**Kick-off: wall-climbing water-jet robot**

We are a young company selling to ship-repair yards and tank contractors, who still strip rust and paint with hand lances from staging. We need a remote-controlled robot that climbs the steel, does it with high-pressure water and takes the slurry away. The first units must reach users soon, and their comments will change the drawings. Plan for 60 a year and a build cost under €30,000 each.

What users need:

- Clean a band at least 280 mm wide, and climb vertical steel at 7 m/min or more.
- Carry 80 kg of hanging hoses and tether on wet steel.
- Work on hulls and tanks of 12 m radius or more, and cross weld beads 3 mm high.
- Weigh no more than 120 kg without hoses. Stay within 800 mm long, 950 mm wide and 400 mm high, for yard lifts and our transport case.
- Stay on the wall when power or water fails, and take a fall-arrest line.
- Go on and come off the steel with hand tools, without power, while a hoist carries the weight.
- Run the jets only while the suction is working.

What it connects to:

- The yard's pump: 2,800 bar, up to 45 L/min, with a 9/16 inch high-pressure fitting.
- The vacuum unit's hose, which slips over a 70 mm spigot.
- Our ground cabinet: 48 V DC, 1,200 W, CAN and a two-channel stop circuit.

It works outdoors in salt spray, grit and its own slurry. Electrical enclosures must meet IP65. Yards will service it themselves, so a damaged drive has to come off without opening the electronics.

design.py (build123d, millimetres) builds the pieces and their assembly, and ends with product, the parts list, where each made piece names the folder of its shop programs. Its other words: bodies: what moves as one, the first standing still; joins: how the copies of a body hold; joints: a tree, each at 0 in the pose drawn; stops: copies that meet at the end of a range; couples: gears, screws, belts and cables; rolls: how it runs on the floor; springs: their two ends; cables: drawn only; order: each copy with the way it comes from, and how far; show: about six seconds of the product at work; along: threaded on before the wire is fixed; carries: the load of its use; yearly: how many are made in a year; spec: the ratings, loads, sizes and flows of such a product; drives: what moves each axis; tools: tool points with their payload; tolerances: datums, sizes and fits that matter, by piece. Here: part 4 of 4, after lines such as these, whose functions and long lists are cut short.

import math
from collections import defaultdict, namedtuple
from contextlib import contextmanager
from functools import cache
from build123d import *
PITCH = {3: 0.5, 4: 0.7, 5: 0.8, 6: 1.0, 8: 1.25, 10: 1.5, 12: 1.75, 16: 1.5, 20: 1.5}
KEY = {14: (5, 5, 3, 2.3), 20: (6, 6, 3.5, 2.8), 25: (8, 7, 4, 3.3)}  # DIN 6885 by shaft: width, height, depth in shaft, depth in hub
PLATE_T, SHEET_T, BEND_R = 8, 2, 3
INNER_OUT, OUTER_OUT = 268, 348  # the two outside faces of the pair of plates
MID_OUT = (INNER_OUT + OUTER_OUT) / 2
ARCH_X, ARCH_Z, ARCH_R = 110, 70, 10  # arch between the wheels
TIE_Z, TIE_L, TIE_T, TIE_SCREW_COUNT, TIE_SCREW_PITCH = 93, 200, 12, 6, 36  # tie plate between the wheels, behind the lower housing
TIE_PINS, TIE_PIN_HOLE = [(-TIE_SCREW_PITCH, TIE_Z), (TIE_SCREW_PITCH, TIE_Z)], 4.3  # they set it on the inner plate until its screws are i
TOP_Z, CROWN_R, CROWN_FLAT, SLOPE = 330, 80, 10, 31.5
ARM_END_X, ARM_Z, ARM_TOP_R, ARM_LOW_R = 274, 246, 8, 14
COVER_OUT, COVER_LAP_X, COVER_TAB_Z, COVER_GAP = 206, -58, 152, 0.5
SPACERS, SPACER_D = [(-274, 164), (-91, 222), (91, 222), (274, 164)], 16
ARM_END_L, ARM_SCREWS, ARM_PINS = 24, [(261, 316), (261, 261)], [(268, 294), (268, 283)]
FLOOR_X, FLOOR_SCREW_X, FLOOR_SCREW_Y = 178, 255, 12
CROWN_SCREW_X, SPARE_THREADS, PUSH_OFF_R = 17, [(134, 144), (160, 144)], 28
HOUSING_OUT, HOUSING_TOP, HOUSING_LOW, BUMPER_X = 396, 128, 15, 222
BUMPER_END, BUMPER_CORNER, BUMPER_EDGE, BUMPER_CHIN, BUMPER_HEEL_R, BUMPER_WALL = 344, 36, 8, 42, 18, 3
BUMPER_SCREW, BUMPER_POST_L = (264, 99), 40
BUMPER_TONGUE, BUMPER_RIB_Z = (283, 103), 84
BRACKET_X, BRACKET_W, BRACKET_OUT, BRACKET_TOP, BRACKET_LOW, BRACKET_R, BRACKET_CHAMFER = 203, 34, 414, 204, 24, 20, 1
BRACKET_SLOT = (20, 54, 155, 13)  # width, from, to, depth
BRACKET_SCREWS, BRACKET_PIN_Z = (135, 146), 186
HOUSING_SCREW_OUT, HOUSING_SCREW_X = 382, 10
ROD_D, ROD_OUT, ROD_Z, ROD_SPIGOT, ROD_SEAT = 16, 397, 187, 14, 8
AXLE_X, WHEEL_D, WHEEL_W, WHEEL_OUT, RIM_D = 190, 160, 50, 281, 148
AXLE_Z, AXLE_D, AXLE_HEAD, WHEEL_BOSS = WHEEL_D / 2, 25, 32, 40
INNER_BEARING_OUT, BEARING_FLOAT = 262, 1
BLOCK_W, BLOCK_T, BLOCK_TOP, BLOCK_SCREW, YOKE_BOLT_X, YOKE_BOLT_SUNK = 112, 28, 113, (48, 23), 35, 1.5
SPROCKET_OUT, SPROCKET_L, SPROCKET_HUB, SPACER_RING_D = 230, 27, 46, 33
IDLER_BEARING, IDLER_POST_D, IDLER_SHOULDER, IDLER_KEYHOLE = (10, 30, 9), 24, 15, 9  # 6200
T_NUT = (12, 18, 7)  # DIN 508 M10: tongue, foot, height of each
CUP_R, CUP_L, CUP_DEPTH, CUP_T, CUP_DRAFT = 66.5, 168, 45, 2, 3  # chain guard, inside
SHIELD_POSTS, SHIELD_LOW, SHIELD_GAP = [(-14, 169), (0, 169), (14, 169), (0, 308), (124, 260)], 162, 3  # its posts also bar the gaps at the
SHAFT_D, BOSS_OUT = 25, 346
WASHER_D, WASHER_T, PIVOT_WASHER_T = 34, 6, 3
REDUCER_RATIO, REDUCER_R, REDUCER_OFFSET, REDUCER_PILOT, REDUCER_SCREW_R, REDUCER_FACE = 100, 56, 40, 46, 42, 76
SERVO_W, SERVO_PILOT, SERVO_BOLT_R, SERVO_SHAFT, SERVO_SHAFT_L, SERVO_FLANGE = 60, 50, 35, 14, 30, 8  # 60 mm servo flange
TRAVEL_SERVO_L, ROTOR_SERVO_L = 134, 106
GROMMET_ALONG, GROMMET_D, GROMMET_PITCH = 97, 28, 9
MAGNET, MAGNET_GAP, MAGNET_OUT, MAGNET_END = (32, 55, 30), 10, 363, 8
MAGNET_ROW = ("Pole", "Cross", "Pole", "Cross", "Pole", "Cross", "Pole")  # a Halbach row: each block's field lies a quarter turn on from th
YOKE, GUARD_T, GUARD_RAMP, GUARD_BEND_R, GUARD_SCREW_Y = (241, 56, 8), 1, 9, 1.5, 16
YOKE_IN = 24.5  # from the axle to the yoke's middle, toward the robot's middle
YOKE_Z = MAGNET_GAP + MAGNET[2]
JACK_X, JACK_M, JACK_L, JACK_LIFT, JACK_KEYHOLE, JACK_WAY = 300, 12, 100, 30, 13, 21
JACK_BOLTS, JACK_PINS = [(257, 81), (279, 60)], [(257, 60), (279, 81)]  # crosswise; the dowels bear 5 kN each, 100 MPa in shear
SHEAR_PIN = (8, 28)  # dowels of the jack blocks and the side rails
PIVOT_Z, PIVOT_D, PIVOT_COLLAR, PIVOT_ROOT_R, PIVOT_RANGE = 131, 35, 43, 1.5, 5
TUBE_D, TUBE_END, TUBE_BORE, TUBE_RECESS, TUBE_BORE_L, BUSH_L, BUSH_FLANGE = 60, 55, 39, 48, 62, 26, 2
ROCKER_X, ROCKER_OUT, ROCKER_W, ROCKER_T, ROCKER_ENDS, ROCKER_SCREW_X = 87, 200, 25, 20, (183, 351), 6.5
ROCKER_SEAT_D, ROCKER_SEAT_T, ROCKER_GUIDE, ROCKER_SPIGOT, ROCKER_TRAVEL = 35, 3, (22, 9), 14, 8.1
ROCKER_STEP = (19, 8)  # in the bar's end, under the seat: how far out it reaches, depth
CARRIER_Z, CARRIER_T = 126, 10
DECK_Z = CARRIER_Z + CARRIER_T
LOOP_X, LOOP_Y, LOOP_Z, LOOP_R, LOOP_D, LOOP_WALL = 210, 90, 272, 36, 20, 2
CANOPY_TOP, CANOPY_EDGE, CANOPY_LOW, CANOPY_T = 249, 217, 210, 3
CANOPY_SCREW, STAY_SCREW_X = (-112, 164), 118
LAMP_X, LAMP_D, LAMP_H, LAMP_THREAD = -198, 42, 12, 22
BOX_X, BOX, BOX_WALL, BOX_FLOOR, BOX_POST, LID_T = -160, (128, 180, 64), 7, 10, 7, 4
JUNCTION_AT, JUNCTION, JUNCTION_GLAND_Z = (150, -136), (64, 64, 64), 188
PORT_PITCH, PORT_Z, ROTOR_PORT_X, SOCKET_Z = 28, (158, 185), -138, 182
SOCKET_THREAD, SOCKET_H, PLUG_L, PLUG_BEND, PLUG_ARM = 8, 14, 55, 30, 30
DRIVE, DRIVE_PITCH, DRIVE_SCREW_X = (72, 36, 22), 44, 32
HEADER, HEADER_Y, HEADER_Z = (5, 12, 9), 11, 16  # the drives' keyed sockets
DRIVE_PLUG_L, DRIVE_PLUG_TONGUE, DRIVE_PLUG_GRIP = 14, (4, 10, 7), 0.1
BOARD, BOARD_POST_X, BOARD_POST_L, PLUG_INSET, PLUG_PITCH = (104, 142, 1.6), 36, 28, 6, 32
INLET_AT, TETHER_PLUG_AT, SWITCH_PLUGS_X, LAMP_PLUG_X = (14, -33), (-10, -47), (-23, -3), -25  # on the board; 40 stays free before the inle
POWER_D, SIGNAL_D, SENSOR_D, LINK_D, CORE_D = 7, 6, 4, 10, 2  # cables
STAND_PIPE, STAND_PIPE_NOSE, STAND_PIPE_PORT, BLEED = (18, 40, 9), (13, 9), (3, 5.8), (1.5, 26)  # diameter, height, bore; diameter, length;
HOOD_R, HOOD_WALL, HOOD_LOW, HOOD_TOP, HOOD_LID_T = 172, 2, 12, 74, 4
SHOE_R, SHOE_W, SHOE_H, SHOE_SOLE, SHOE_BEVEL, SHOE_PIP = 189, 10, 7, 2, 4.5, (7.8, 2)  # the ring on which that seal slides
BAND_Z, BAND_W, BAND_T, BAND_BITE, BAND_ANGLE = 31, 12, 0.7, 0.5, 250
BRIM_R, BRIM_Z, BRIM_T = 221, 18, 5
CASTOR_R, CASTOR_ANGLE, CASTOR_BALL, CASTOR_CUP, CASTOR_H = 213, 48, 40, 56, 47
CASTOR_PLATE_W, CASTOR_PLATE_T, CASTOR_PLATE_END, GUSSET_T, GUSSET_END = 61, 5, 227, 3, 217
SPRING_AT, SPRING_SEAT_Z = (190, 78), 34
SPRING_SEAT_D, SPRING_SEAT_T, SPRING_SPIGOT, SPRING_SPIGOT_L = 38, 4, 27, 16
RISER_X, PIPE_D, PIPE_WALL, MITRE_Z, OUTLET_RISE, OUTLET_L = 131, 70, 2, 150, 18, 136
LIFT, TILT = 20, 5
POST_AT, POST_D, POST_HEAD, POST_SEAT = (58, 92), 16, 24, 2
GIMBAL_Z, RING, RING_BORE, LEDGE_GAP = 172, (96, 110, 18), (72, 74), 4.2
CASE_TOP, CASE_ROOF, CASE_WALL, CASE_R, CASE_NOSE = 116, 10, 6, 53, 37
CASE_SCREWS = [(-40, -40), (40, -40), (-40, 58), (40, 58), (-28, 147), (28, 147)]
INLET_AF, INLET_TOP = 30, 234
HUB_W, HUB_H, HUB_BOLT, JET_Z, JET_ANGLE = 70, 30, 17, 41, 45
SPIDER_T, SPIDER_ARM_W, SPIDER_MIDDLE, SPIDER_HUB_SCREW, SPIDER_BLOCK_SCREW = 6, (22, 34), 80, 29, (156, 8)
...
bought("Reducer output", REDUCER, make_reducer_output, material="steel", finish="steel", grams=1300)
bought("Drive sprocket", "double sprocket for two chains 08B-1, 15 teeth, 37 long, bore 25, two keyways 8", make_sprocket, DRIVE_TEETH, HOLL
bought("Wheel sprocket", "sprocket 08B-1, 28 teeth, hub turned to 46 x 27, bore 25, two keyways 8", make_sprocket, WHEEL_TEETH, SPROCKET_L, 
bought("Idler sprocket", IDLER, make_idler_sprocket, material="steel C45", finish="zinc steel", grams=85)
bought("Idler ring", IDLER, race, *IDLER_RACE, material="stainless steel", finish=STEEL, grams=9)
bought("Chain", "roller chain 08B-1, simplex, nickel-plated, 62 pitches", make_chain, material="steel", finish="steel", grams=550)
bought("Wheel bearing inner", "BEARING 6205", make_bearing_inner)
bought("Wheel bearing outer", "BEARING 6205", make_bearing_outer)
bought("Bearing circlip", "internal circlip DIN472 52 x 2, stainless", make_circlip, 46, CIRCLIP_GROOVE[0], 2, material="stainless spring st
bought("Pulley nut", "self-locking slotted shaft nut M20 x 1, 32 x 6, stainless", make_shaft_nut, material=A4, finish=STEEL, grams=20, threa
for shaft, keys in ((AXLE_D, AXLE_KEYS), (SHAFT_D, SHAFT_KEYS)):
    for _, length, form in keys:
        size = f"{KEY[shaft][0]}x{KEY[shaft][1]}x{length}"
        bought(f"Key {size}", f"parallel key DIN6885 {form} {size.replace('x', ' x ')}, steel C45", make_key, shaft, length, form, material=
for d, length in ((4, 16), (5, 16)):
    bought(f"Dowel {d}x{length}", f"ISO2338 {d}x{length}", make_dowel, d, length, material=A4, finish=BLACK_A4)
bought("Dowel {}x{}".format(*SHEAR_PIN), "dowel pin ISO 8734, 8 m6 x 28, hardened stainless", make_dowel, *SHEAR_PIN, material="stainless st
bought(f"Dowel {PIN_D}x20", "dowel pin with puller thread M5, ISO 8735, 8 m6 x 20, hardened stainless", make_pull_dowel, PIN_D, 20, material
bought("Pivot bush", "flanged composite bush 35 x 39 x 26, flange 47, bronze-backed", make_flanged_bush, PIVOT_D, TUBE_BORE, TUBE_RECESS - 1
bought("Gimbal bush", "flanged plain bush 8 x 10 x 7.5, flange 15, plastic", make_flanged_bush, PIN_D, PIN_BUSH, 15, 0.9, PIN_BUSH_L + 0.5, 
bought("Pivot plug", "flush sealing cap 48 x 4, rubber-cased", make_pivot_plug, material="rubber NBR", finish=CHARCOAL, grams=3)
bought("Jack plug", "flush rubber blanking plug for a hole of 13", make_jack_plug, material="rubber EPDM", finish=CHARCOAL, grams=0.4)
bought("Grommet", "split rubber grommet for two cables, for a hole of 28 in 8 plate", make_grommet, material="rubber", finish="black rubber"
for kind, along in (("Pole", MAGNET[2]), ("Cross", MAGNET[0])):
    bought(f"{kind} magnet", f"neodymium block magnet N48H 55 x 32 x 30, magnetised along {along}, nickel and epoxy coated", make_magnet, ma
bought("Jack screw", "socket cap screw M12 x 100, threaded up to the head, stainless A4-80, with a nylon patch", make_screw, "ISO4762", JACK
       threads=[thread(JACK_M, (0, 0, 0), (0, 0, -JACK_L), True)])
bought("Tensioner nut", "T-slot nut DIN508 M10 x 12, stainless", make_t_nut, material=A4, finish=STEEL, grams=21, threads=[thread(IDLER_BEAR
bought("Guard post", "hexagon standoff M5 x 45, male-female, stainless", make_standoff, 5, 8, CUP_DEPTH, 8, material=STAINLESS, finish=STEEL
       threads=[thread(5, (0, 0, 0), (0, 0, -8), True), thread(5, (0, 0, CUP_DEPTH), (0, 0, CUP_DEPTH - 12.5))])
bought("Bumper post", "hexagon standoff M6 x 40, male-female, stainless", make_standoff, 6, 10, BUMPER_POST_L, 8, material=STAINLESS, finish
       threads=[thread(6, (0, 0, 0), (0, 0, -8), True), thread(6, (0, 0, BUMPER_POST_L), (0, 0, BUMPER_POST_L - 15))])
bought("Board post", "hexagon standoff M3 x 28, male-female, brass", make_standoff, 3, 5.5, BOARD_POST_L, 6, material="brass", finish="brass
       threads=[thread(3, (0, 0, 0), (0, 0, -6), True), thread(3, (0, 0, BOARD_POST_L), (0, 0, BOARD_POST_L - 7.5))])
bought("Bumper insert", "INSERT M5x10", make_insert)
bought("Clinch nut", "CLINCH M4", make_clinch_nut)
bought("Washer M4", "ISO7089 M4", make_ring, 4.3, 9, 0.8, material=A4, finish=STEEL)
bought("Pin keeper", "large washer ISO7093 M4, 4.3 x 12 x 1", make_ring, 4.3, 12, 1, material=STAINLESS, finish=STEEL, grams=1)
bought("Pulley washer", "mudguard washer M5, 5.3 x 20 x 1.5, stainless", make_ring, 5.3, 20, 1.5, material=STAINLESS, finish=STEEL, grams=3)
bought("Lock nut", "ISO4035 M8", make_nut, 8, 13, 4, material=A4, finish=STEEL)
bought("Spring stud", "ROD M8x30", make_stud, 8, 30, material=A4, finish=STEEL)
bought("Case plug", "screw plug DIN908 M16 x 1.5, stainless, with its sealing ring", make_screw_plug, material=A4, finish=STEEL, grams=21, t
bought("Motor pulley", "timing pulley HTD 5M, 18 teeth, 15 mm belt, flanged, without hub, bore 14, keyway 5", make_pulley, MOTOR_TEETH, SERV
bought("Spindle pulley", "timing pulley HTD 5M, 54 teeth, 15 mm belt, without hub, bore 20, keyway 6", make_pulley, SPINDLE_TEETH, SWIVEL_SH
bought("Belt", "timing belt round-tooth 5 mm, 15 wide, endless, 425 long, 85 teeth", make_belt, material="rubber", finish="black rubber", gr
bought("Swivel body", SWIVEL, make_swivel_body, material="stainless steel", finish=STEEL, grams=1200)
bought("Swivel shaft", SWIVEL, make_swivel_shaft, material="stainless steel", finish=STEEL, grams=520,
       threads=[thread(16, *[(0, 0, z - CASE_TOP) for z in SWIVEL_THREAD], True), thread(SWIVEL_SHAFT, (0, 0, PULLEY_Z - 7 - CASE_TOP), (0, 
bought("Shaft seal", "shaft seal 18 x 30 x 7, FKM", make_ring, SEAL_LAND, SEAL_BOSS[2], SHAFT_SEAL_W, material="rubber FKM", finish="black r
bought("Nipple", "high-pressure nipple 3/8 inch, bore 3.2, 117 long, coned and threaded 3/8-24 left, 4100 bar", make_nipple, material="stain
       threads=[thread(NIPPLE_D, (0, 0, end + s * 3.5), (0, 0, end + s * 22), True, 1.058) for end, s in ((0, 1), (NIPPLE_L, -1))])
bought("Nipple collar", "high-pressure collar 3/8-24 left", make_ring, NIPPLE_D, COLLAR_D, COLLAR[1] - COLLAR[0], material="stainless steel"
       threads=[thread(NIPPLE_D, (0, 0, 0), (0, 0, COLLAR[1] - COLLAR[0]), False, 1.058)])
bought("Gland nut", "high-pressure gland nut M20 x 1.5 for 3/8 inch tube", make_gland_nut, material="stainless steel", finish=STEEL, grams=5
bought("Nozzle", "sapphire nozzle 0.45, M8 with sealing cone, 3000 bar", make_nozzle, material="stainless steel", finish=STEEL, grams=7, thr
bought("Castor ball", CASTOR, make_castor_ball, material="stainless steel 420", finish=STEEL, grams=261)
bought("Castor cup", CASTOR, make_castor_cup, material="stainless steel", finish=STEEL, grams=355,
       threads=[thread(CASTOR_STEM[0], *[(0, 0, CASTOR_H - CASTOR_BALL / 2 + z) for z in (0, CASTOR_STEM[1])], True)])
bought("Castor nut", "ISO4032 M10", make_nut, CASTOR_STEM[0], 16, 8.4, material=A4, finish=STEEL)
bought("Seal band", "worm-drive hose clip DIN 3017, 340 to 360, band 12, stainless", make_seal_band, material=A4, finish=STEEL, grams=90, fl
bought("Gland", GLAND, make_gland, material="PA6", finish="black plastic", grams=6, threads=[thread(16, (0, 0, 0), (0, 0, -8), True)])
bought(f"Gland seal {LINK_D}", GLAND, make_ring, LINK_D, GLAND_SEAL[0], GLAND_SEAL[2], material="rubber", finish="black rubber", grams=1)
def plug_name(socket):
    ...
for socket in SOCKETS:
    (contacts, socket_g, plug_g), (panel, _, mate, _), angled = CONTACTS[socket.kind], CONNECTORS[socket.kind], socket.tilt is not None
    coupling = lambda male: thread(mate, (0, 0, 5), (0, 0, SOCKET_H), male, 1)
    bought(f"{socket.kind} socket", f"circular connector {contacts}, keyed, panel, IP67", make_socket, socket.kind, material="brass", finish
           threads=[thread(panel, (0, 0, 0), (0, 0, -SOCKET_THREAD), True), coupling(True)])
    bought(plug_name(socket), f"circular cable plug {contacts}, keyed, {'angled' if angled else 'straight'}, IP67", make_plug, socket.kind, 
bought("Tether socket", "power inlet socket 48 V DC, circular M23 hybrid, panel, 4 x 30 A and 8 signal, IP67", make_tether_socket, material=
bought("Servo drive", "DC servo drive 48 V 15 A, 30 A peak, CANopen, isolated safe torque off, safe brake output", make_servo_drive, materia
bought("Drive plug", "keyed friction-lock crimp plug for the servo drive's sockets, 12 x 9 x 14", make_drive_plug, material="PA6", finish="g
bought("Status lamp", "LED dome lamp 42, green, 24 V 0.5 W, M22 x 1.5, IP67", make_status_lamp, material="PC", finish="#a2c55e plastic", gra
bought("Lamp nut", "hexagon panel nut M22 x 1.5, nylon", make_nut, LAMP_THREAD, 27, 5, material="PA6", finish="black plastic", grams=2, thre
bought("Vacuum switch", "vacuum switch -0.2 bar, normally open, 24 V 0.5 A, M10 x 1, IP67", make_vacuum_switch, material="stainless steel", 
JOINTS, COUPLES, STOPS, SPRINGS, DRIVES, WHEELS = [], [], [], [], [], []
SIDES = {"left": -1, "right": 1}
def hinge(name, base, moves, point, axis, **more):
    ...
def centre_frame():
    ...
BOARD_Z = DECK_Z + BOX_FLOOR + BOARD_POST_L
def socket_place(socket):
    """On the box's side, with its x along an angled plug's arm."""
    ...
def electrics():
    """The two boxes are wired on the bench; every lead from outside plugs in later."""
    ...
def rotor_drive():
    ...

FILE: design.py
def hood():
    body = "head"
    outlet = polar(1, OUTLET_RISE)
    along = Vector(outlet.X, 0, outlet.Y)
    lid = put("Hood lid", body, [Pos(0, 0, HOOD_TOP - HOOD_LID_T)])  # all seams TIG
    wall = put("Hood wall", body, [Pos(0, 0, HOOD_LOW)], -Z, 30)
    rays = [Vector(place).normalized() for place in CASTORS]
    gussets = put("Hood gusset", body, [at(ray * GUSSET_ROOT + ray.cross(Z) * s * (CASTOR_PLATE_W + GUSSET_T) / 2 + Z * BRIM_TOP, ray.cross(Z), ray) for ray in rays for s in (-1, 1)], -Z, 60)
    plates = put("Castor plate", body, [at(Z * CASTOR_H, Z, ray) for ray in rays], -Z, 60)
    brim = put("Hood brim", body, [Pos(0, 0, BRIM_Z)], -Z, 30)
    riser = put("Suction riser", body, [Pos(RISER_X, 0, HOOD_TOP)], Z, 30)
    pipe_end = put("Suction outlet", body, [at(Vector(RISER_X, 0, MITRE_Z) + along * OUTLET_L, -along, Y.cross(along))], along, 60)
    pipes = push("Stand pipe", body, [at((x, y, HOOD_TOP), Z, Y) for x, y in SWITCHES], 20)
    join("weld", wall + riser + pipes, lid)
    join("weld", pipe_end, riser)
    join("weld", gussets + plates, wall)
    join("weld", gussets[::2] + gussets[1::2], plates)
    join("weld", gussets, brim)
    push("Vacuum switch", body, on(SWITCHES, HOOD_TOP + STAND_PIPE[1]), 20)
    for k, (x, y) in enumerate(CASTORS, 1):
        centre, ball = Pos(x, y, CASTOR_BALL / 2), f"castor ball {k}"
        step(copies("Castor cup", body, centre) + copies("Castor ball", ball, centre), -Z, 70)
        hinge(f"castor {k}", body, ball, centre.position, Y)
        WHEELS.append([f"castor {k}", BODIES[ball][0]])
    push("Castor nut", body, on(CASTORS, CASTOR_H + CASTOR_PLATE_T), 30)
    screws("Cap", 4, 6, body, on(SEAL_SPRINGS, BRIM_Z, -Z), bright=True)  # their heads centre the seal's springs
    with aside("hood seal", -Z, 50):
        seal = put("Hood seal", body, [Pos()])
        push("Seal spring", body, on(SEAL_SPRINGS, SHOE_H), 40)
    join("clamp", put("Seal band", body, [Location((0, 0, BAND_Z), (0, 0, BAND_ANGLE))], in_place="threaded") + wall, seal)  # opened, and led round under the gussets
    put("White rim", body, [Pos(0, 0, SEAL_TOP)], -Z, 30)
    put("Skirt seal", body, [Pos()], -Z, 30)
    put("Clamp ring", body, [Location((0, 0, CLAMP_Z), (0, 0, a)) for a in QUARTERS], -Z, 30)
    screws("Sunk", 4, 16, body, on(SKIRT_BOLTS, CLAMP_Z, -Z), bright=True)
    posts = corners(*SPRING_AT)
    push("Spring stud", body, on(posts, BRIM_Z + 30), 40)
    push("Lock nut", body, on(posts, BRIM_TOP), 60)
    push("Lock nut", body, on(posts, SPRING_SEAT_Z - 4), 50)
    push("Spring seat", body, on(posts, SPRING_SEAT_Z), 50)  # screws up or down its stud, to set the preload
    low = SPRING_SEAT_Z + SPRING_SEAT_T
    for name, (x, y) in zip(push("Head spring", body, on(posts, low), 50), posts):
        SPRINGS.append({"copy": name, "from": [body, (x, y, low)], "to": ["frame", (x, y, low + HEAD_SPRING_L)]})


def jet_rotor():
    arms = [Location((0, 0, JET_Z), (0, 0, JET_ANGLE + 90 * k)) for k in range(4)]
    put("Rotor hub", "rotor", arms[:1])
    for k, arm in enumerate(arms):
        tips = [arm * at((HUB_W / 2 - tip_depth(ARM_PORT) + along, 0, 0), X * s) for along, s in ((0, 1), (NIPPLE_L, -1))]
        with aside(f"arm {k}", Plane(arm).x_dir, 25):
            put("Nipple", "rotor", tips[:1])
            push("Gland nut", "rotor", tips, 35, -1)
            push("Nipple collar", "rotor", [tip * Pos(0, 0, COLLAR[0]) for tip in tips], 25, -1)
        put("Nozzle block", "rotor", [arm * Pos(JET_BLOCK_R, 0, 0)], Plane(arm).x_dir, 20)
    push("Nozzle", "rotor", [arm * at((r, 0, -JET_BLOCK[2] / 2), -Z) for arm in arms for r in NOZZLE_R], 15)
    spider = arms[0] * Pos(0, 0, HUB_H / 2)
    push("Rotor spider", "rotor", [spider], 20)
    screws("Button", 5, 12, "rotor", [spider * Pos(x, y, SPIDER_T) for x, y in SPIDER_SCREWS], bright=True)


def mirrored(angle, end):
    """A direction in a side plate at the tail (1), or its like at the nose (-1)."""
    return Vector(end * polar(1, angle).X, 0, polar(1, angle).Y)


def key(d, length, form, body, place):
    """Lays a key in each keyway at that place on a shaft."""
    width, height, depth, _ = KEY[d]
    push(f"Key {width}x{height}x{length}", body, [place * at((side * (d / 2 - depth), 0, 0), X * side, Z) for side in KEY_SIDES[form]], 10)


def side_module(side):
    s, body = SIDES[side], f"{side} module"
    out = Y * s
    point = lambda x, z, o: Vector(x, s * o, z)
    upright = lambda o, x=0, z=0: at(point(x, z, o), -Y, X)
    outward = lambda points, o: [at(point(x, z, o), out, X * -s) for x, z in points]
    inward = lambda points, o: [at(point(x, z, o), -out) for x, z in points]
    cleat = lambda which: upright(MID_OUT, *tuple(cleat_place(which)[0])[:2]) * Rot(0, 0, cleat_place(which)[1])
    inside = OUTER_OUT - PLATE_T
    wheels = {e: f"{side} {name} wheel" for e, name in ((-1, "front"), (1, "rear"))}
    keyed = {e: mirrored(gap_angle(2), e) for e in wheels}
    axle = lambda e, o, sense=1: at(point(e * AXLE_X, AXLE_Z, o), out * sense, keyed[e])
    shaft = lambda o, sense=1: at(point(0, DRIVE_Z, o), out * sense, Z)
    drive, motor_rotor = f"{side} drive shaft", f"{side} motor"

    plate = put(f"Outer plate {side}", body, [upright(inside)])
    join("press", push("Dowel 5x16", body, outward(BLOCK_PINS + both_ends((BRACKET_X, BRACKET_PIN_Z)), inside), 20), plate)
    for e, wheel in wheels.items():
        with aside(f"{wheel} block", out, 40):
            put("Axle block", body, outward([(e * AXLE_X, AXLE_Z)], OUTER_OUT))
            step(copies("Wheel bearing outer", body, axle(e, OUTER_BEARING_OUT)) + copies("Wheel bearing inner", wheel, axle(e, OUTER_BEARING_OUT)), -out, 20)
    screws("Cap", 6, 35, body, outward(BLOCK_SCREWS, OUTER_OUT + BLOCK_T))
    push("Bumper post", body, outward(both_ends(BUMPER_SCREW), OUTER_OUT), 20)
    screws("Button", 6, 8, body, outward(SPARE_THREADS, OUTER_OUT), bright=True)
    screws("Button", 4, 6, body, outward(PUSH_OFF_THREADS, OUTER_OUT), bright=True)
    join("press", push("Dowel {}x{}".format(*SHEAR_PIN), body, outward(both_ends(*JACK_PINS), inside), 30), plate)  # each jack block is reamed on its plate before anodising, and marked
    jacks = put("Jack block", body, [at(point(0, 0, MAGNET_OUT), Y * -e, X * e) for e in wheels], out, 30)
    screws("Cap", 6, 40, body, outward(both_ends(*JACK_BOLTS), OUTER_OUT + JACK_W))
    for e, block in zip(wheels, jacks):  # backed up against the bumper in use, where its nylon patch keeps it
        jack, head = f"{side} {'front' if e < 0 else 'rear'} jack", point(e * JACK_X, HOUSING_TOP - BUMPER_WALL - JACK_M, MAGNET_OUT)
        screw, turns = push("Jack screw", jack, [at(head)], JACK_L + 6), round((JACK_SEAT - head.Z) / PITCH[JACK_M] * 360)
        JOINTS.append({"name": jack, "type": "screw", "on": body, "moves": jack, "at": tuple(head), "axis": (0, 0, 1), "pitch": PITCH[JACK_M], "range": [turns, 0]})
        STOPS.append({"joint": jack, "at": turns, "between": [screw[0], block]})
    with aside(f"{side} pivot tube", -out, 30):
        tube = put("Pivot tube", body, outward([(0, PIVOT_Z)], INNER_OUT))
        join("press", push("Pivot bush", body, inward([(0, PIVOT_Z)], INNER_OUT) + outward([(0, PIVOT_Z)], INNER_OUT + TUBE_BORE_L), 40), tube)
    join("press", tube, plate)
    with aside(f"{side} arm end", -out, 30):
        end = put("Arm end", body, [upright(MID_OUT, ARM_MIDDLE.X, ARM_MIDDLE.Y)])
        join("press", push("Dowel 4x16", body, outward(ARM_PINS, OUTER_OUT - 16.5) + inward(ARM_PINS, INNER_OUT + 16.5), 20), end)
        put("Arm floor", body, [Pos(FLOOR_SCREW_X, s * MID_OUT, ARM_Z)], -Z, 20)
        screws("Button", 4, 10, body, on([(FLOOR_SCREW_X, s * MID_OUT + y) for y in (-FLOOR_SCREW_Y, FLOOR_SCREW_Y)], ARM_Z, -Z))
    with aside(f"{side} gear motor", -out, 90):
        flange = at(point(REDUCER_FACE, DRIVE_Z + REDUCER_OFFSET, MID_OUT), -X, Z)
        reducer = step(copies("Reducer case", body, upright(MID_OUT, 0, DRIVE_Z)) + copies("Reducer input", motor_rotor, flange) + copies("Reducer output", drive, shaft(MID_OUT)))
        motor = step(copies("Travel motor", body, flange) + copies("Travel motor rotor", motor_rotor, flange), X, 50)
        screws("Cap", 5, 16, body, [flange * at((x, y, -SERVO_FLANGE), -Z) for x, y in ring_of(SERVO_BOLT_R, 4, 45)])
    screws("Sunk", 6, 20, body, outward(ARM_SCREWS, OUTER_OUT))
    screws("Sunk", 6, 20, body, outward(REDUCER_SCREWS, OUTER_OUT))
    tyres = {}
    for e, wheel in wheels.items():
        put("Axle", wheel, [axle(e, AXLE_OUT)], out, 170)
        put("Wheel spacer", wheel, [axle(e, WHEEL_OUT + WHEEL_W)], -out, 130)
        key(AXLE_D, *AXLE_KEYS[1][1:], wheel, axle(e, AXLE_KEYS[1][0]))
        with aside(wheel, -out, 130):
            hub = put("Wheel hub", wheel, [axle(e, HUB_OUT)])
            tyres[e] = put("Tyre", wheel, [axle(e, WHEEL_OUT + WHEEL_W / 2)], -out, 60)
            join("overmould", tyres[e], hub)
    with aside(f"{side} inner plate", -out, 70):
        inner = put(f"Inner plate {side}", body, [upright(INNER_OUT)])
        put("Spacer", body, outward(SPACERS, INNER_OUT + PLATE_T), out, 20)
        with aside(f"{side} tie plate", out, 20):
            tie = put("Tie plate", body, outward([(0, TIE_Z)], MID_OUT))
            join("press", push("Dowel 4x16", body, inward(TIE_PINS, INNER_OUT + 16.5), 20), tie)
        screws("Sunk", 6, 20, body, inward(SPACERS + TIE_SCREWS, INNER_OUT))
        put("Bearing housing", body, outward(AXLES, SEAT_OUT), -out, 30)
        screws("Sunk", 6, 20, body, inward(SEAT_SCREWS, SEAT_OUT))
        for e, wheel in wheels.items():
            step(copies("Wheel bearing outer", body, axle(e, INNER_BEARING_OUT)) + copies("Wheel bearing inner", wheel, axle(e, INNER_BEARING_OUT)), -out, 30)
        put("Bearing circlip", body, outward(AXLES, INNER_BEARING_OUT - 2), -out, 20)
        join("press", put("Grommet", body, [at(point(*GROMMET_AT, INNER_OUT), out, mirrored(RUN_ANGLE, -1))], -out, 20), inner)
        push("Guard post", body, inward(both_ends(*CUP_POSTS_AT) + SHIELD_POSTS, INNER_OUT), 20)
        idlers = {}
        for e, name in ((-1, "Front"), (1, "Rear")):
            spot, idler = (e * IDLER_AT.X, IDLER_AT.Y), f"{side} {name.lower()} idler"
            head, middle = CHAIN_ROWS[e] - IDLER_BEARING[2] / 2, at(point(*spot, CHAIN_ROWS[e]), out, mirrored(gap_angle(1), e))
            push("Tensioner nut", body, [at(point(*spot, INNER_OUT + PLATE_T), out, mirrored(TOP_RUN_ANGLE + 90, e))], 20)
            push(f"{name} idler post", body, inward([spot], INNER_OUT), 20)
            idlers[e] = step(copies("Idler ring", body, middle) + copies("Idler sprocket", idler, middle), -out, 20)[1:]
            screws("Button", IDLER_BEARING[0], 5 * round((INNER_OUT + PLATE_T + T_NUT[2] - head) / 5), body, inward([spot], head))
            hinge(idler, body, idler, middle.position, Y)
    screws("Sunk", 6, 20, body, outward(SPACERS + TIE_SCREWS, OUTER_OUT) + inward(ARM_SCREWS, INNER_OUT))
    screws("Sunk", 6, 20, body, inward(REDUCER_SCREWS, INNER_OUT))
    with aside(drive, out, 130):
        put("Drive shaft", drive, [shaft(AXLE_OUT)])
        key(SHAFT_D, *SHAFT_KEYS[1][1:], drive, shaft(SHAFT_KEYS[1][0]))
    key(SHAFT_D, *SHAFT_KEYS[0][1:], drive, shaft(SHAFT_KEYS[0][0]))
    small = put("Drive sprocket", drive, [shaft(CHAIN_ROWS[1])], -out, 50)
    for e, wheel in wheels.items():
        put("Sprocket spacer", wheel, [axle(e, SPROCKET_OUT + SPROCKET_L)], -out, 50)
        key(AXLE_D, *AXLE_KEYS[0][1:], wheel, axle(e, AXLE_KEYS[0][0]))
        large = put("Wheel sprocket", wheel, [axle(e, CHAIN_ROWS[e], e)], -out, 50)
        chain = put("Chain", body, [at(point(0, DRIVE_Z, CHAIN_ROWS[e]), Y * -e, Vector(e * AXLE_X, 0, AXLE_Z - DRIVE_Z))], in_place="threaded")
        push("End washer", wheel, [axle(e, SPROCKET_OUT, -1)], 20)
        screws("Sunk", 8, 22, wheel, [axle(e, SPROCKET_OUT - WASHER_T, -1)])
        hinge(wheel, body, wheel, point(e * AXLE_X, AXLE_Z, MID_OUT), Y)
        COUPLES.append({"follows": wheel, "drive": drive, "between": large + small, "belt": chain[0]} if e < 0 else {"follows": drive, "drive": wheel, "between": small + large, "belt": chain[0]})
        COUPLES.append({"follows": f"{side} {'front' if e < 0 else 'rear'} idler", "drive": drive, "between": idlers[e] + small, "belt": chain[0], "crossed": True})
        WHEELS.append([wheel, tyres[e][0]])
    push("End washer", drive, [shaft(SPROCKET_OUT, -1)], 20)
    screws("Sunk", 8, 22, drive, [shaft(SPROCKET_OUT - WASHER_T, -1)])
    push("Chain guard", body, [at(point(e * AXLE_X, AXLE_Z, INNER_OUT), -out, -mirrored(RUN_ANGLE, e)) for e in wheels], 60)
    put("Sprocket shield", body, [upright(INNER_OUT - CUP_DEPTH - SHEET_T / 2)], -out, 20)
    screws("Button", 5, 12, body, inward(both_ends(*CUP_POSTS_AT) + SHIELD_POSTS, INNER_OUT - CUP_DEPTH - CUP_T))
    with aside(f"{side} rear panel", X, 140):
        panel = put("Rear panel", body, [upright(inside - COVER_GAP - REAR_PANEL_W / 2)])
        join("weld", put("Cleat", body, [cleat("tail")], -Z, 30), panel)
    screws("Sunk", 3, 16, body, outward(cleat_screws("tail"), OUTER_OUT) + inward(cleat_screws("tail"), INNER_OUT))
    with aside(f"{side} cover", path=moves((-21, 0, 28), Z * 300)):  # its tab tucks under the handle
        cover = put(f"Cover {side}", body, [upright(COVER_OUT)])
        join("weld", put("Gable panel", body, [upright(COVER_OUT + SHEET_T / 2)], -Z, 30) + put("Cleat", body, [cleat("nose"), cleat("crown"), cleat("arm")], -Z, 30), cover)  # TIG, ground flush
    screws("Sunk", 3, 16, body, outward(cleat_screws("nose", "crown", "arm"), OUTER_OUT) + inward(cleat_screws("arm"), INNER_OUT))
    screws("Button", 3, 8, body, [at(point(CROWN_SCREW[0], TOP_Z, COVER_OUT + CROWN_SCREW[1]))])
    hinge(drive, body, drive, point(0, DRIVE_Z, MID_OUT), Y)
    hinge(motor_rotor, body, motor_rotor, flange.position, X)
    COUPLES.append({"follows": motor_rotor, "drive": drive, "ratio": REDUCER_RATIO, "between": reducer[1:], "unit": True})
    DRIVES.append({"joint": wheels[1], "by": motor, "rated": 200, "peak": 300, "speed": 96, "brake": True})  # for both wheels of a side; the drive limits the peak, to 166 N m at the reducer
    return tube


def hang_side(side, tube, upper_seats):
    """Keeps the module on its pivot, and centres it."""
    s, body = SIDES[side], f"{side} module"
    out = Y * s
    outward = lambda points, o: [at((x, s * o, z), out) for x, z in points]
    push("Pivot washer", "frame", outward([(0, PIVOT_Z)], PIVOT_END), 30)
    screws("Cap", 8, 20, "frame", outward([(0, PIVOT_Z)], PIVOT_END + PIVOT_WASHER_T))
    join("press", push("Pivot plug", body, outward([(0, PIVOT_Z)], OUTER_OUT), 10), tube)
    hinge(f"{side} pivot", "frame", body, (0, s * MID_OUT, PIVOT_Z), Y, range=[-PIVOT_RANGE, PIVOT_RANGE])
    for e in (-1, 1):
        bar = Vector(e * ROCKER_X, s * ROCKER_OUT, ARCH_Z)
        foot, under = bar - Z * ROCKER_STEP[1], bar - Z * ROCKER_T
        with aside(f"{side} rocker {e}", -Z, 110):
            put("Rocker bar", body, [at(bar, Z, out)])
            seat = push("Rocker seat", body, [at(foot)], 20)
            screws("Sunk", 6, 20, body, [at(under, -Z)])
            spring = push("Rocker spring", body, [at(foot + Z * ROCKER_SEAT_T)], 30)
        screws("Sunk", 4, 30, body, [at(under + out * o + X * x, -Z) for o, x in ROCKER_SCREWS])
        SPRINGS.append({"copy": spring[0], "from": [body, tuple(foot + Z * ROCKER_SEAT_T)], "to": ["frame", tuple(foot + Z * (ROCKER_SEAT_T + ROCKER_SPRING_L))]})
        STOPS.append({"joint": f"{side} pivot", "at": -e * PIVOT_RANGE, "between": [seat[0], upper_seats[corners(1, 1).index((e, s))]]})

def finish_side(side):
    """Magnets, guard and bumpers."""
    s, body = SIDES[side], f"{side} module"
    out = Y * s
    outward = lambda points, o: [at((x, s * o, z), out) for x, z in points]
    for e, (x, _) in zip((-1, 1), AXLES):  # each unit wears its wooden cover until its two M8 are tight
        middle = Vector(x - e * YOKE_IN, s * MAGNET_OUT, YOKE_Z)
        put("Magnet shim", body, [Pos(x, s * MAGNET_OUT, YOKE_Z + YOKE[2])], -Z, 60)
        with aside(f"{side} magnets {x}", -Z, 60):
            yoke = put("Yoke", body, [at(middle, Z, X * e)])
            blocks = put("Magnet end", body, [at(middle + X * e * (YOKE[0] / 2 - MAGNET_END), Y * -e, X * e) for e in (-1, 1)], -Z, 20)
            for k, kind in enumerate(MAGNET_ROW):
                blocks = blocks + put(f"{kind} magnet", body, [Pos(middle + X * (k - len(MAGNET_ROW) // 2) * (MAGNET[0] + 0.1))], -Z, 40)
            join("glue", blocks, yoke)  # epoxy, in a clamping jig
            with aside(f"{side} pan {x}", -Z, 50):
                guard = put("Magnet guard", body, [at(middle, -Y, X)])
                join("weld", put("Guard cheek", body, [at(middle + Y * e * (GUARD_W - GUARD_T) / 2, -Y, X) for e in (-1, 1)], Z, 50), guard)  # TIG; sealed to the yoke with polyurethane
            screws("Button", 4, 8, body, [at(middle + Vector(e * GUARD_X, y, YOKE[2] / 2), X * e) for e in (-1, 1) for y in (-GUARD_SCREW_Y, GUARD_SCREW_Y)])
        screws("Cap", 8, 70, body, on([(x + e * YOKE_BOLT_X, s * MAGNET_OUT) for e in (-1, 1)], BLOCK_TOP - YOKE_BOLT_SUNK))
    with aside(f"{side} guard", out, 90):
        put("Guard rod", body, [at((-ROD_L / 2, s * ROD_OUT, ROD_Z), X)])
        for e in (-1, 1):
            put("Guard bracket", body, [at((e * BRACKET_X, s * OUTER_OUT, 0), X * s, out)], X * e, 20)
        screws("Cap", 6, 30, body, [at((e * (BRACKET_X + BRACKET_W / 2 - ROD_SEAT), s * ROD_OUT, ROD_Z), X * e) for e in (-1, 1)])
        put("Lower housing", body, [at((0, 0, 0), X * s, out)], -out, 70)
        screws("Button", 5, 12, body, on([(x, s * HOUSING_SCREW_OUT) for x in HOUSING_SCREWS], HOUSING_TOP - SHEET_T, -Z))
    screws("Cap", 6, 60, body, outward(both_ends(*[(BRACKET_X, z) for z in BRACKET_SCREWS]), BRACKET_OUT - BRACKET_SLOT[3]))
    for e in (-1, 1):
        with aside(f"{side} bumper {e}", X * e, 130):
            bumper = put("Bumper A" if e == s else "Bumper B", body, [Location((e * BUMPER_X, s * INNER_OUT, HOUSING_LOW), (0, 0, 90 - 90 * e))])
            join("press", push("Bumper insert", body, [at((e * BUMPER_TONGUE[0], s * (INNER_OUT + PLATE_T), BUMPER_TONGUE[1]), -out)], 15), bumper)
            join("press", push("Jack plug", body, [at((e * JACK_X, s * MAGNET_OUT, HOUSING_TOP))], 10), bumper)
        jack = f"{side} {'front' if e < 0 else 'rear'} jack"
        STOPS.append({"joint": jack, "at": 0, "between": BODIES[jack] + bumper})
    screws("Sunk", 6, 20, body, outward(both_ends(BUMPER_SCREW), HOUSING_OUT), bright=True)
    screws("Button", 5, 16, body, [at((x, s * INNER_OUT, z), -out) for x, z in both_ends(BUMPER_TONGUE)], path=moves(-out * 80, -Z * 130))


def cover_posts():
    body = "frame"
    put("Cover post", body, on(both_sides(CANOPY_SCREW), DECK_Z), Z, 20)
    screws("Cap", 5, 20, body, on(both_sides(CANOPY_SCREW), CARRIER_Z, -Z))


ROCKER_SEATS = centre_frame()
electrics()
cover_posts()
with aside("rotor drive", Z, 250):
    rotor_drive()
push("Guide post", "frame", on(corners(*POST_AT), DECK_Z - POST_SEAT), 90)
screws("Cap", 8, POST_BOLT_L, "frame", on(corners(*POST_AT), DECK_Z - POST_SEAT + POST_L + POST_HEAD_L))
for side, s in SIDES.items():
    with aside(f"{side} module", Y * s, 200):
        tube = side_module(side)
    hang_side(side, tube, ROCKER_SEATS)
with aside("hood", -Z, 240):
    hood()
screws("Button", 5, 14, "head", on(CASE_SCREWS, HOOD_TOP - HOOD_LID_T, -Z), bright=True)  # with the carriage down, they are 7 deep before the springs touch
put("Rotor flange", "rotor", [Location((0, 0, FLANGE_Z), (0, 0, JET_ANGLE))], -Z, 80)
with aside("jet rotor", -Z, 80):
    jet_rotor()
screws("Cap", 8, 40, "rotor", on(ring_of(HUB_BOLT * math.sqrt(2), 4, JET_ANGLE + 45), HUB_TOP - HUB_H, -Z), bright=True)
for side in SIDES:
    finish_side(side)
for socket in SOCKETS:
    put(plug_name(socket), "frame", [socket_place(socket)], path=moves(Y * socket.side * 12, Z * 110))
with aside("central cover", Z, 140):
    put("Central cover", "frame", [Pos(0, 0, CANOPY_LOW)])
    push("Status lamp", "frame", [at((LAMP_X, 0, CANOPY_TOP))], 40)
    push("Lamp nut", "frame", [at((LAMP_X, 0, CANOPY_TOP - CANOPY_T), -Z)], 40)
push("Washer M4", "frame", on(CANOPY_SCREWS[:2], CANOPY_TOP), 10)
screws("Button", 4, 12, "frame", on(CANOPY_SCREWS[:2], CANOPY_TOP + 0.8) + on(CANOPY_SCREWS[2:], CANOPY_TOP))

# The head follows the wall: it sinks below zero only into a hollow, and tilts only where it has risen or the wall falls away.
# Near the top of the lift the chain guards end the tilt early; each range is given by itself
JOINTS.append({"name": "head lift", "type": "slide", "on": "frame", "moves": "carriage", "at": (0, 0, GIMBAL_Z), "axis": (0, 0, 1), "range": [-LIFT, LIFT]})
hinge("head pitch", "carriage", "gimbal", Z * GIMBAL_Z, Y, range=[-TILT, TILT])
hinge("head roll", "gimbal", "head", Z * GIMBAL_Z, X, range=[-TILT, TILT])
hinge("jet rotor", "head", "rotor", Z * JET_Z, Z)
hinge("rotor motor", "head", "rotor motor", (0, MOTOR_Y, CASE_TOP), Z)
STOPS += [{"joint": "head lift", "at": -LIFT, "between": ["Carriage-1", "Carrier-1"]}, {"joint": "head lift", "at": LIFT, "between": ["Guide bush-1", "Guide post-1"]}]
STOPS += [{"joint": joint, "at": s * TILT, "between": [piece, "Gimbal ring-1"]} for joint, piece in (("head pitch", "Carriage-1"), ("head roll", "Swivel block-1")) for s in (-1, 1)]
COUPLES.append({"follows": "rotor motor", "drive": "jet rotor", "between": ["Motor pulley-1", "Spindle pulley-1"], "belt": "Belt-1"})
DRIVES.append({"joint": "jet rotor", "by": ["Rotor motor-1", "Rotor motor rotor-1"], "rated": 3.6, "peak": 10, "speed": 6000, "brake": False})


def joints_from(body):
    """The joints as a tree, from the frame outward."""
    return [j for first in JOINTS if first["on"] == body for j in (first, *joints_from(first["moves"]))]


def placed(piece):
    part = PARTS[piece]()
    return [place * part for place in PLACES[piece]]


# ================================================================ Cables
# Supply: 48 V, 25 A (60 A for 3 s) from the ground cabinet, by the tether's socket, the junction box and the link cable to J1 on the controller board.
#   48 V     three servo drives, 10 A each and 30 A peak, from J2 to J4, each behind its own fuse
#   24 V     1.5 A from converter U1 (1.75 A peak in its 470 uH choke): the drives' logic (0.25 A each) and, through the drives, the two brakes (0.3 A each); lamp
#   3.3 V    0.5 A from converter U2: controller U3 with its crystal, CAN transceiver U4 (25 V of common mode), inclinometer U5
# Every lead plugs into a sealed socket on the electronics box, so a module comes off with the box shut.
# Travel motors: the left and right drives; a power cable each (three phases, earth, brake pair) and an encoder cable (5 V and data from the drive).
# Rotor motor: the middle drive; a power cable (three phases, earth) and an encoder cable, which also gives the rotor's speed. No brake.
# Status lamp: output J8. CAN runs from the cabinet's isolated port up the tether (J5), with its own ground, and through the board to the three drives (J9 to J11).
# Braking on the way down sends current back up the tether to the cabinet's chopper. The drives' heat leaves through the box's aluminium floor.
# Stop: the buttons on handset and cabinet work the cabinet's safety controller, which finds cross faults and waits for a reset. It dumps the water, and its two channels
#   come up the tether with their own return, straight to the drives' torque-off inputs: either one takes the torque off and drops the brakes.
# Vacuum switches (J7, J12): each has its own stand pipe, lead and socket, and hands one stop channel, with that channel's test pulses, back to an input of its own
#   on the safety controller. The pump's dump valve is held shut only while both are made, and shuts again only after both have opened: a stuck switch or a
#   bridged lead shows at the next stop of the suction. The cabinet tells the robot's controller over CAN.
CABLES = []
SOCKET_BACK = BOX[1] / 2 - SOCKET_THREAD
BOARD_TOP, HEADER_AXIS = BOARD_Z + BOARD[2], DECK_Z + BOX_FLOOR + HEADER_Z


def cable(d, *points, finish="black rubber"):
    CABLES.append({"d": d, "finish": finish, "through": [[body, moves(Vector(point))[0], moves(Vector(way).normalized())[0]] for body, point, way in points]})


def from_plug(socket):
    """The point and the way in which a cable leaves its plug."""
    mouth = socket_place(socket) * (at((0, 0, PLUG_L)) if socket.tilt is None else at((PLUG_ARM, 0, PLUG_BEND), X))
    return "frame", mouth.position, Plane(mouth).z_dir


def travel_cables(side):
    s, body = SIDES[side], f"{side} module"
    (x, z), gland_z, low = GROMMET_AT, DRIVE_Z + REDUCER_OFFSET - SERVO_W / 2 - SERVO_GLAND[1], PIVOT_Z + TUBE_D / 2 + 18
    for socket, k, lead in zip(TRAVEL_SOCKETS[s], (1, -1), SERVO_LEADS[TRAVEL_SERVO_L]):
        lane, rise = s * (MID_OUT - 5 * k), REDUCER_FACE - lead
        through = Vector(x, 0, z) - mirrored(RUN_ANGLE, -1) * GROMMET_PITCH / 2 * k
        cable(socket.d, from_plug(socket), (body, through + Y * s * (INNER_OUT - CUP_DEPTH - 8), Y * s), (body, through + Y * s * (INNER_OUT + PLATE_T + 2), Y * s),
              (body, (x + 38, lane, z + 9), (1, 0, 0.25)), (body, (0, lane, low), X), (body, (rise - 35, lane, low), X), (body, (rise, s * MID_OUT, low + 35), Z), (body, (rise, s * MID_OUT, gland_z), Z))


def rotor_cables():
    """Each bows out, for the head's lift."""
    for socket, lead, bow in zip(ROTOR_SOCKETS, SERVO_LEADS[ROTOR_SERVO_L], ((-74, MOTOR_Y + 16, 201), (-95, MOTOR_Y + 18, 228))):
        cable(socket.d, from_plug(socket), ("frame", bow, X), ("head", (-SERVO_W / 2 - SERVO_GLAND[1], MOTOR_Y, CASE_TOP - lead), X))


def frame_cables():
    (x, y), lamp = JUNCTION_AT, CANOPY_TOP - LAMP_STEM
    cable(LINK_D, from_plug(LINK_SOCKET), ("frame", (0, y - 14, JUNCTION_GLAND_Z + 2), X), ("frame", (x - JUNCTION[0] / 2 - GLAND_H, y, JUNCTION_GLAND_Z), X),
          ("frame", (x - JUNCTION[0] / 2 + SOCKET_THREAD, y, JUNCTION_GLAND_Z), X), ("frame", (x + JUNCTION[0] / 2 - SOCKET_THREAD, y, SOCKET_Z), X))
    for socket, (u, v), lane, high in zip(SWITCH_SOCKETS, SWITCHES, (-108, -120), (234, 228)):
        top = HOOD_TOP + STAND_PIPE[1] + SWITCH_H
        cable(SENSOR_D, from_plug(socket), ("frame", (socket.x + 44, lane, high), X), ("frame", (u - 55, lane, high), X), ("head", (u, v, top + LIFT), -Z), ("head", (u, v, top), -Z))
    cable(SENSOR_D, from_plug(LAMP_SOCKET), ("frame", (LAMP_SOCKET.x, 104, 231), -Y), ("frame", (LAMP_X + 20, 60, 218), -Y), ("frame", (LAMP_X, 14, lamp - 14), -Y), ("frame", (LAMP_X, 0, lamp), Z))


def box_wiring():
    """Each lead's cores are drawn as one"""
    point = lambda x, y, z, way: ("frame", (BOX_X + x, y, z), way)
    back = lambda socket, dx=0, dz=0: point(socket.x - BOX_X + dx, socket.side * SOCKET_BACK, socket.z + dz, Y * -socket.side)
    header = lambda e, y: point(e * (HEADER_X + DRIVE_PLUG_L), y, HEADER_AXIS, X * -e)
    aisle, outer, turn = SOCKET_BACK - 7, DRIVE_PITCH + HEADER_Y, 3 * CORE_D + 1
    wall = HEADER_X + DRIVE_PLUG_L + turn
    for s in SIDES.values():
        for socket, e in zip(TRAVEL_SOCKETS[s], (1, -1)):
            cable(CORE_D, back(socket), point(socket.x - BOX_X + e * 9, s * aisle, socket.z, X * e), point(e * BOARD_POST_X, s * aisle, HEADER_AXIS, X * e),
                  point(e * wall, s * (outer + turn), HEADER_AXIS, Y * -s), header(e, s * outer))
    for socket, e in zip(ROTOR_SOCKETS, (1, -1)):
        low = HEADER_AXIS - 12
        cable(CORE_D, back(socket), point(socket.x - BOX_X, aisle, socket.z - turn, -Z), point(e * 5, aisle, low + turn, -Z), point(e * (5 + turn), aisle, low, X * e), point(e * BOARD_POST_X, aisle, low, X * e),
              point(e * wall, outer, low, -Y), point(e * wall, HEADER_Y + 22, low, -Y), header(e, HEADER_Y))
    for row, y in ((-PLUG_PITCH, HEADER_Y - DRIVE_PITCH), (0, -HEADER_Y), (PLUG_PITCH, DRIVE_PITCH - HEADER_Y)):  # plus, minus and the signal lead, round the board's edge to each drive
        for e, dy, finish in ((1, 2.5, "red plastic"), (1, -2.5, "black plastic"), (-1, 0, "grey plastic")):
            rim = e * BOARD[0] / 2
            cable(CORE_D, point(rim - e * PLUG_INSET, row + dy, BOARD_TOP + 5, X * e), point(rim + e * 2.5, row + dy, BOARD_TOP - 3.5, -Z), header(e, y + dy), finish=finish)
    for dx, finish in ((-3.6, "red plastic"), (3.6, "black plastic")):
        cable(2 * CORE_D, back(LINK_SOCKET, dx, -3), point(INLET_AT[0] + dx, INLET_AT[1] - 9, BOARD_TOP + 4, Y), finish=finish)
    edge = PLUG_INSET - BOARD[1] / 2
    plugs = [(LINK_SOCKET, TETHER_PLUG_AT, turn + 5), (LAMP_SOCKET, (LAMP_PLUG_X, -edge), turn), *[(socket, (x, edge), turn) for socket, x in zip(SWITCH_SOCKETS, SWITCH_PLUGS_X)]]
    for socket, (x, y), bow in plugs:
        dx = math.copysign(3, BOX_X + x - socket.x)
        way = Vector(BOX_X + x - socket.x - dx, y - socket.side * SOCKET_BACK).normalized()
        cable(CORE_D, back(socket, dx, 5), point(x - bow * way.X, y - bow * way.Y, BOARD_TOP + 8 + bow, way), point(x, y, BOARD_TOP + 8, -Z), finish="grey plastic")


for side in SIDES:
    travel_cables(side)
rotor_cables()
frame_cables()
box_wiring()


if __name__ == "__main__":
    assembly = Compound(children=[
        *placed("Carrier"),  # Carrier
        *placed("Rocker seat"),  # Rocker seat
        *placed("Sunk screw M6x20"),  # Sunk screw M6x20
        *placed("Rear loop"),  # Rear loop
        *placed("Loop foot"),  # Loop foot
        *placed("Sunk screw M10x30"),  # Sunk screw M10x30
        *placed("Spring seat"),  # Spring seat
        *placed("Sunk screw M8x22"),  # Sunk screw M8x22
        *placed("Side rail"),  # Side rail
        *placed("Dowel 8x28"),  # Dowel 8x28
        *placed("Pivot shaft"),  # Pivot shaft
        *placed("Pivot washer"),  # Pivot washer
        *placed("Cap screw M8x25"),  # Cap screw M8x25
        *placed("Cross member"),  # Cross member
        *placed("Cap screw M8x30"),  # Cap screw M8x30
        *placed("Cover stay"),  # Cover stay
        *placed("Clinch nut"),  # Clinch nut
        *placed("Button screw M5x12"),  # Button screw M5x12
        *placed("Cap screw M6x20"),  # Cap screw M6x20
        *placed("Electronics box"),  # Electronics box
        *placed("Power socket"),  # Power socket
        *placed("Encoder socket"),  # Encoder socket
        *placed("Link socket"),  # Link socket
        *placed("Sensor socket"),  # Sensor socket
        *placed("Servo drive"),  # Servo drive
        *placed("Button screw M3x8"),  # Button screw M3x8
        *placed("Drive plug"),  # Drive plug
        *placed("Board post"),  # Board post
        *placed("Controller board"),  # Controller board
        *placed("Electronics gasket"),  # Electronics gasket
        *placed("Electronics lid"),  # Electronics lid
        *placed("Button screw M4x12"),  # Button screw M4x12
        *placed("Junction box"),  # Junction box
        *placed("Gland"),  # Gland
        *placed("Gland seal 10"),  # Gland seal 10
        *placed("Tether socket"),  # Tether socket
        *placed("Junction gasket"),  # Junction gasket
        *placed("Junction lid"),  # Junction lid
        *placed("Sunk screw M5x20"),  # Sunk screw M5x20
        *placed("Cover post"),  # Cover post
        *placed("Cap screw M5x20"),  # Cap screw M5x20
        *placed("Belt case"),  # Belt case
        *placed("Swivel body"),  # Swivel body
        *placed("Swivel shaft"),  # Swivel shaft
        *placed("Swivel block"),  # Swivel block
        *placed("Gimbal bush"),  # Gimbal bush
        *placed("Gimbal ring"),  # Gimbal ring
        *placed("Dowel 8x20"),  # Dowel 8x20
        *placed("Carriage"),  # Carriage
        *placed("Guide bush"),  # Guide bush
        *placed("Pin keeper"),  # Pin keeper
        *placed("Button screw M4x10"),  # Button screw M4x10
        *placed("Cap screw M6x70"),  # Cap screw M6x70
        *placed("Rotor motor"),  # Rotor motor
        *placed("Rotor motor rotor"),  # Rotor motor rotor
        *placed("Washer M4"),  # Washer M4
        *placed("Cap screw M4x16"),  # Cap screw M4x16
        *placed("Motor pulley"),  # Motor pulley
        *placed("Belt"),  # Belt
        *placed("Pulley washer"),  # Pulley washer
        *placed("Cap screw M5x12"),  # Cap screw M5x12
        *placed("Spindle pulley"),  # Spindle pulley
        *placed("Pulley nut"),  # Pulley nut
        *placed("Case plug"),  # Case plug
        *placed("Seal boss"),  # Seal boss
        *placed("Shaft seal"),  # Shaft seal
        *placed("Guide post"),  # Guide post
        *placed("Cap screw M8x100"),  # Cap screw M8x100
        *placed("Outer plate left"),  # Outer plate left
        *placed("Dowel 5x16"),  # Dowel 5x16
        *placed("Axle block"),  # Axle block
        *placed("Wheel bearing outer"),  # Wheel bearing outer
        *placed("Wheel bearing inner"),  # Wheel bearing inner
        *placed("Cap screw M6x35"),  # Cap screw M6x35
        *placed("Bumper post"),  # Bumper post
        *placed("Bright button screw M6x8"),  # Bright button screw M6x8
        *placed("Bright button screw M4x6"),  # Bright button screw M4x6
        *placed("Jack block"),  # Jack block
        *placed("Cap screw M6x40"),  # Cap screw M6x40
        *placed("Jack screw"),  # Jack screw
        *placed("Pivot tube"),  # Pivot tube
        *placed("Pivot bush"),  # Pivot bush
        *placed("Arm end"),  # Arm end
        *placed("Dowel 4x16"),  # Dowel 4x16
        *placed("Arm floor"),  # Arm floor
        *placed("Reducer case"),  # Reducer case
        *placed("Reducer input"),  # Reducer input
        *placed("Reducer output"),  # Reducer output
        *placed("Travel motor"),  # Travel motor
        *placed("Travel motor rotor"),  # Travel motor rotor
        *placed("Cap screw M5x16"),  # Cap screw M5x16
        *placed("Axle"),  # Axle
        *placed("Wheel spacer"),  # Wheel spacer
        *placed("Key 8x7x45"),  # Key 8x7x45
        *placed("Wheel hub"),  # Wheel hub
        *placed("Tyre"),  # Tyre
        *placed("Inner plate left"),  # Inner plate left
        *placed("Spacer"),  # Spacer
        *placed("Tie plate"),  # Tie plate
        *placed("Bearing housing"),  # Bearing housing
        *placed("Bearing circlip"),  # Bearing circlip
        *placed("Grommet"),  # Grommet
        *placed("Guard post"),  # Guard post
        *placed("Tensioner nut"),  # Tensioner nut
        *placed("Front idler post"),  # Front idler post
        *placed("Idler ring"),  # Idler ring
        *placed("Idler sprocket"),  # Idler sprocket
        *placed("Button screw M10x35"),  # Button screw M10x35
        *placed("Rear idler post"),  # Rear idler post
        *placed("Button screw M10x55"),  # Button screw M10x55
        *placed("Drive shaft"),  # Drive shaft
        *placed("Key 8x7x63"),  # Key 8x7x63
        *placed("Key 8x7x32"),  # Key 8x7x32
        *placed("Drive sprocket"),  # Drive sprocket
        *placed("Sprocket spacer"),  # Sprocket spacer
        *placed("Key 8x7x25"),  # Key 8x7x25
        *placed("Wheel sprocket"),  # Wheel sprocket
        *placed("Chain"),  # Chain
        *placed("End washer"),  # End washer
        *placed("Chain guard"),  # Chain guard
        *placed("Sprocket shield"),  # Sprocket shield
        *placed("Rear panel"),  # Rear panel
        *placed("Cleat"),  # Cleat
        *placed("Sunk screw M3x16"),  # Sunk screw M3x16
        *placed("Cover left"),  # Cover left
        *placed("Gable panel"),  # Gable panel
        *placed("Cap screw M8x20"),  # Cap screw M8x20
        *placed("Pivot plug"),  # Pivot plug
        *placed("Rocker bar"),  # Rocker bar
        *placed("Rocker spring"),  # Rocker spring
        *placed("Sunk screw M4x30"),  # Sunk screw M4x30
        *placed("Outer plate right"),  # Outer plate right
        *placed("Inner plate right"),  # Inner plate right
        *placed("Cover right"),  # Cover right
        *placed("Hood lid"),  # Hood lid
        *placed("Hood wall"),  # Hood wall
        *placed("Hood brim"),  # Hood brim
        *placed("Hood gusset"),  # Hood gusset
        *placed("Suction riser"),  # Suction riser
        *placed("Suction outlet"),  # Suction outlet
        *placed("Vacuum switch"),  # Vacuum switch
        *placed("Castor plate"),  # Castor plate
        *placed("Stand pipe"),  # Stand pipe
        *placed("Castor cup"),  # Castor cup
        *placed("Castor ball"),  # Castor ball
        *placed("Castor nut"),  # Castor nut
        *placed("Bright cap screw M4x6"),  # Bright cap screw M4x6
        *placed("Hood seal"),  # Hood seal
        *placed("Seal spring"),  # Seal spring
        *placed("Seal band"),  # Seal band
        *placed("White rim"),  # White rim
        *placed("Skirt seal"),  # Skirt seal
        *placed("Clamp ring"),  # Clamp ring
        *placed("Bright sunk screw M4x16"),  # Bright sunk screw M4x16
        *placed("Spring stud"),  # Spring stud
        *placed("Lock nut"),  # Lock nut
        *placed("Head spring"),  # Head spring

        *placed("Bright button screw M5x14"),  # Bright button screw M5x14
        *placed("Rotor flange"),  # Rotor flange
        *placed("Rotor hub"),  # Rotor hub
        *placed("Nipple"),  # Nipple
        *placed("Gland nut"),  # Gland nut
        *placed("Nipple collar"),  # Nipple collar
        *placed("Nozzle block"),  # Nozzle block
        *placed("Nozzle"),  # Nozzle
        *placed("Rotor spider"),  # Rotor spider
        *placed("Bright button screw M5x12"),  # Bright button screw M5x12
        *placed("Bright cap screw M8x40"),  # Bright cap screw M8x40
        *placed("Magnet shim"),  # Magnet shim
        *placed("Yoke"),  # Yoke
        *placed("Magnet end"),  # Magnet end
        *placed("Pole magnet"),  # Pole magnet
        *placed("Cross magnet"),  # Cross magnet
        *placed("Magnet guard"),  # Magnet guard
        *placed("Guard cheek"),  # Guard cheek
        *placed("Button screw M4x8"),  # Button screw M4x8
        *placed("Cap screw M8x70"),  # Cap screw M8x70
        *placed("Guard rod"),  # Guard rod
        *placed("Guard bracket"),  # Guard bracket
        *placed("Cap screw M6x30"),  # Cap screw M6x30
        *placed("Lower housing"),  # Lower housing
        *placed("Cap screw M6x60"),  # Cap screw M6x60
        *placed("Bumper A"),  # Bumper A
        *placed("Bumper insert"),  # Bumper insert
        *placed("Jack plug"),  # Jack plug
        *placed("Bumper B"),  # Bumper B
        *placed("Bright sunk screw M6x20"),  # Bright sunk screw M6x20
        *placed("Button screw M5x16"),  # Button screw M5x16
        *placed("Power plug"),  # Power plug
        *placed("Encoder plug"),  # Encoder plug
        *placed("Power plug angled"),  # Power plug angled
        *placed("Encoder plug angled"),  # Encoder plug angled
        *placed("Link plug angled"),  # Link plug angled
        *placed("Sensor plug angled"),  # Sensor plug angled
        *placed("Central cover"),  # Central cover
        *placed("Status lamp"),  # Status lamp
        *placed("Lamp nut"),  # Lamp nut
    ])

product = {
    "name": "Magnetic wall-climbing water-jet robot",
    "yearly": 60,
    "pieces": {name: PIECES[name] for name in PLACES},
    "bodies": BODIES,
    "joins": JOINS,
    "joints": joints_from("frame"),
    "stops": STOPS,
    "couples": COUPLES,
    "springs": SPRINGS,
    "drives": DRIVES,
    "rolls": {"along": [-1, 0, 0], "wheels": WHEELS},
    "tools": [{"on": "Rear loop-1", "at": [LOOP_X, 0, LOOP_Z], "payload_kg": 80}],
    "carries": [{"on": ["Rear loop-1"], "newtons": 800, "way": [1, 0, 0]}],  # the hoses, when it climbs
    "tolerances": {"together": [["Side rail", "Cross member"], *(["Jack block", f"Outer plate {side}"] for side in SIDES)]},
    "cables": CABLES,
    "order": STEPS[0],
    "show": [
        {"move": {"jet rotor": -1080, "roll": 250}, "seconds": 2, "steady": True},
        {"move": {"jet rotor": -1800, "roll": 400, "head lift": LIFT}, "seconds": 1.2, "steady": True},
        {"move": {"jet rotor": -2160, "head lift": 14}, "seconds": 0.4, "steady": True},
        {"move": {"jet rotor": -2520, "head pitch": 3}, "seconds": 0.6, "steady": True},
        {"move": {"jet rotor": -2880, "head pitch": 0, "head roll": 2}, "seconds": 0.6, "steady": True},
        {"move": {"jet rotor": -3240, "head roll": 0, "head lift": 0}, "seconds": 0.6, "steady": True},
        {"move": {"jet rotor": -3960, "roll": 0}, "seconds": 1.5, "steady": True},
    ],
    "spec": {"size": [2 * BUMPER_END, 2 * BRACKET_OUT, TOP_Z], "grams": 108000, "volts": 48, "watts": 1200, "ip": 65,
             "loads": [*({"on": f"Yoke-{k}", "newtons": 3200, "way": [0, 0, -1]} for k in range(1, 5)), {"in": "Rotor hub-1", "bar": 2800}, {"in": "Nozzle block-1", "bar": 2800}],
             "flows": [{"of": "water", "bar": 2800, "in": [0, 0, INLET_TOP - 4], "out": moves(polar(NOZZLE_R[1], JET_ANGLE) + Z * (NOZZLE_Z + 4))[0], "bore": 2.5}]},
}
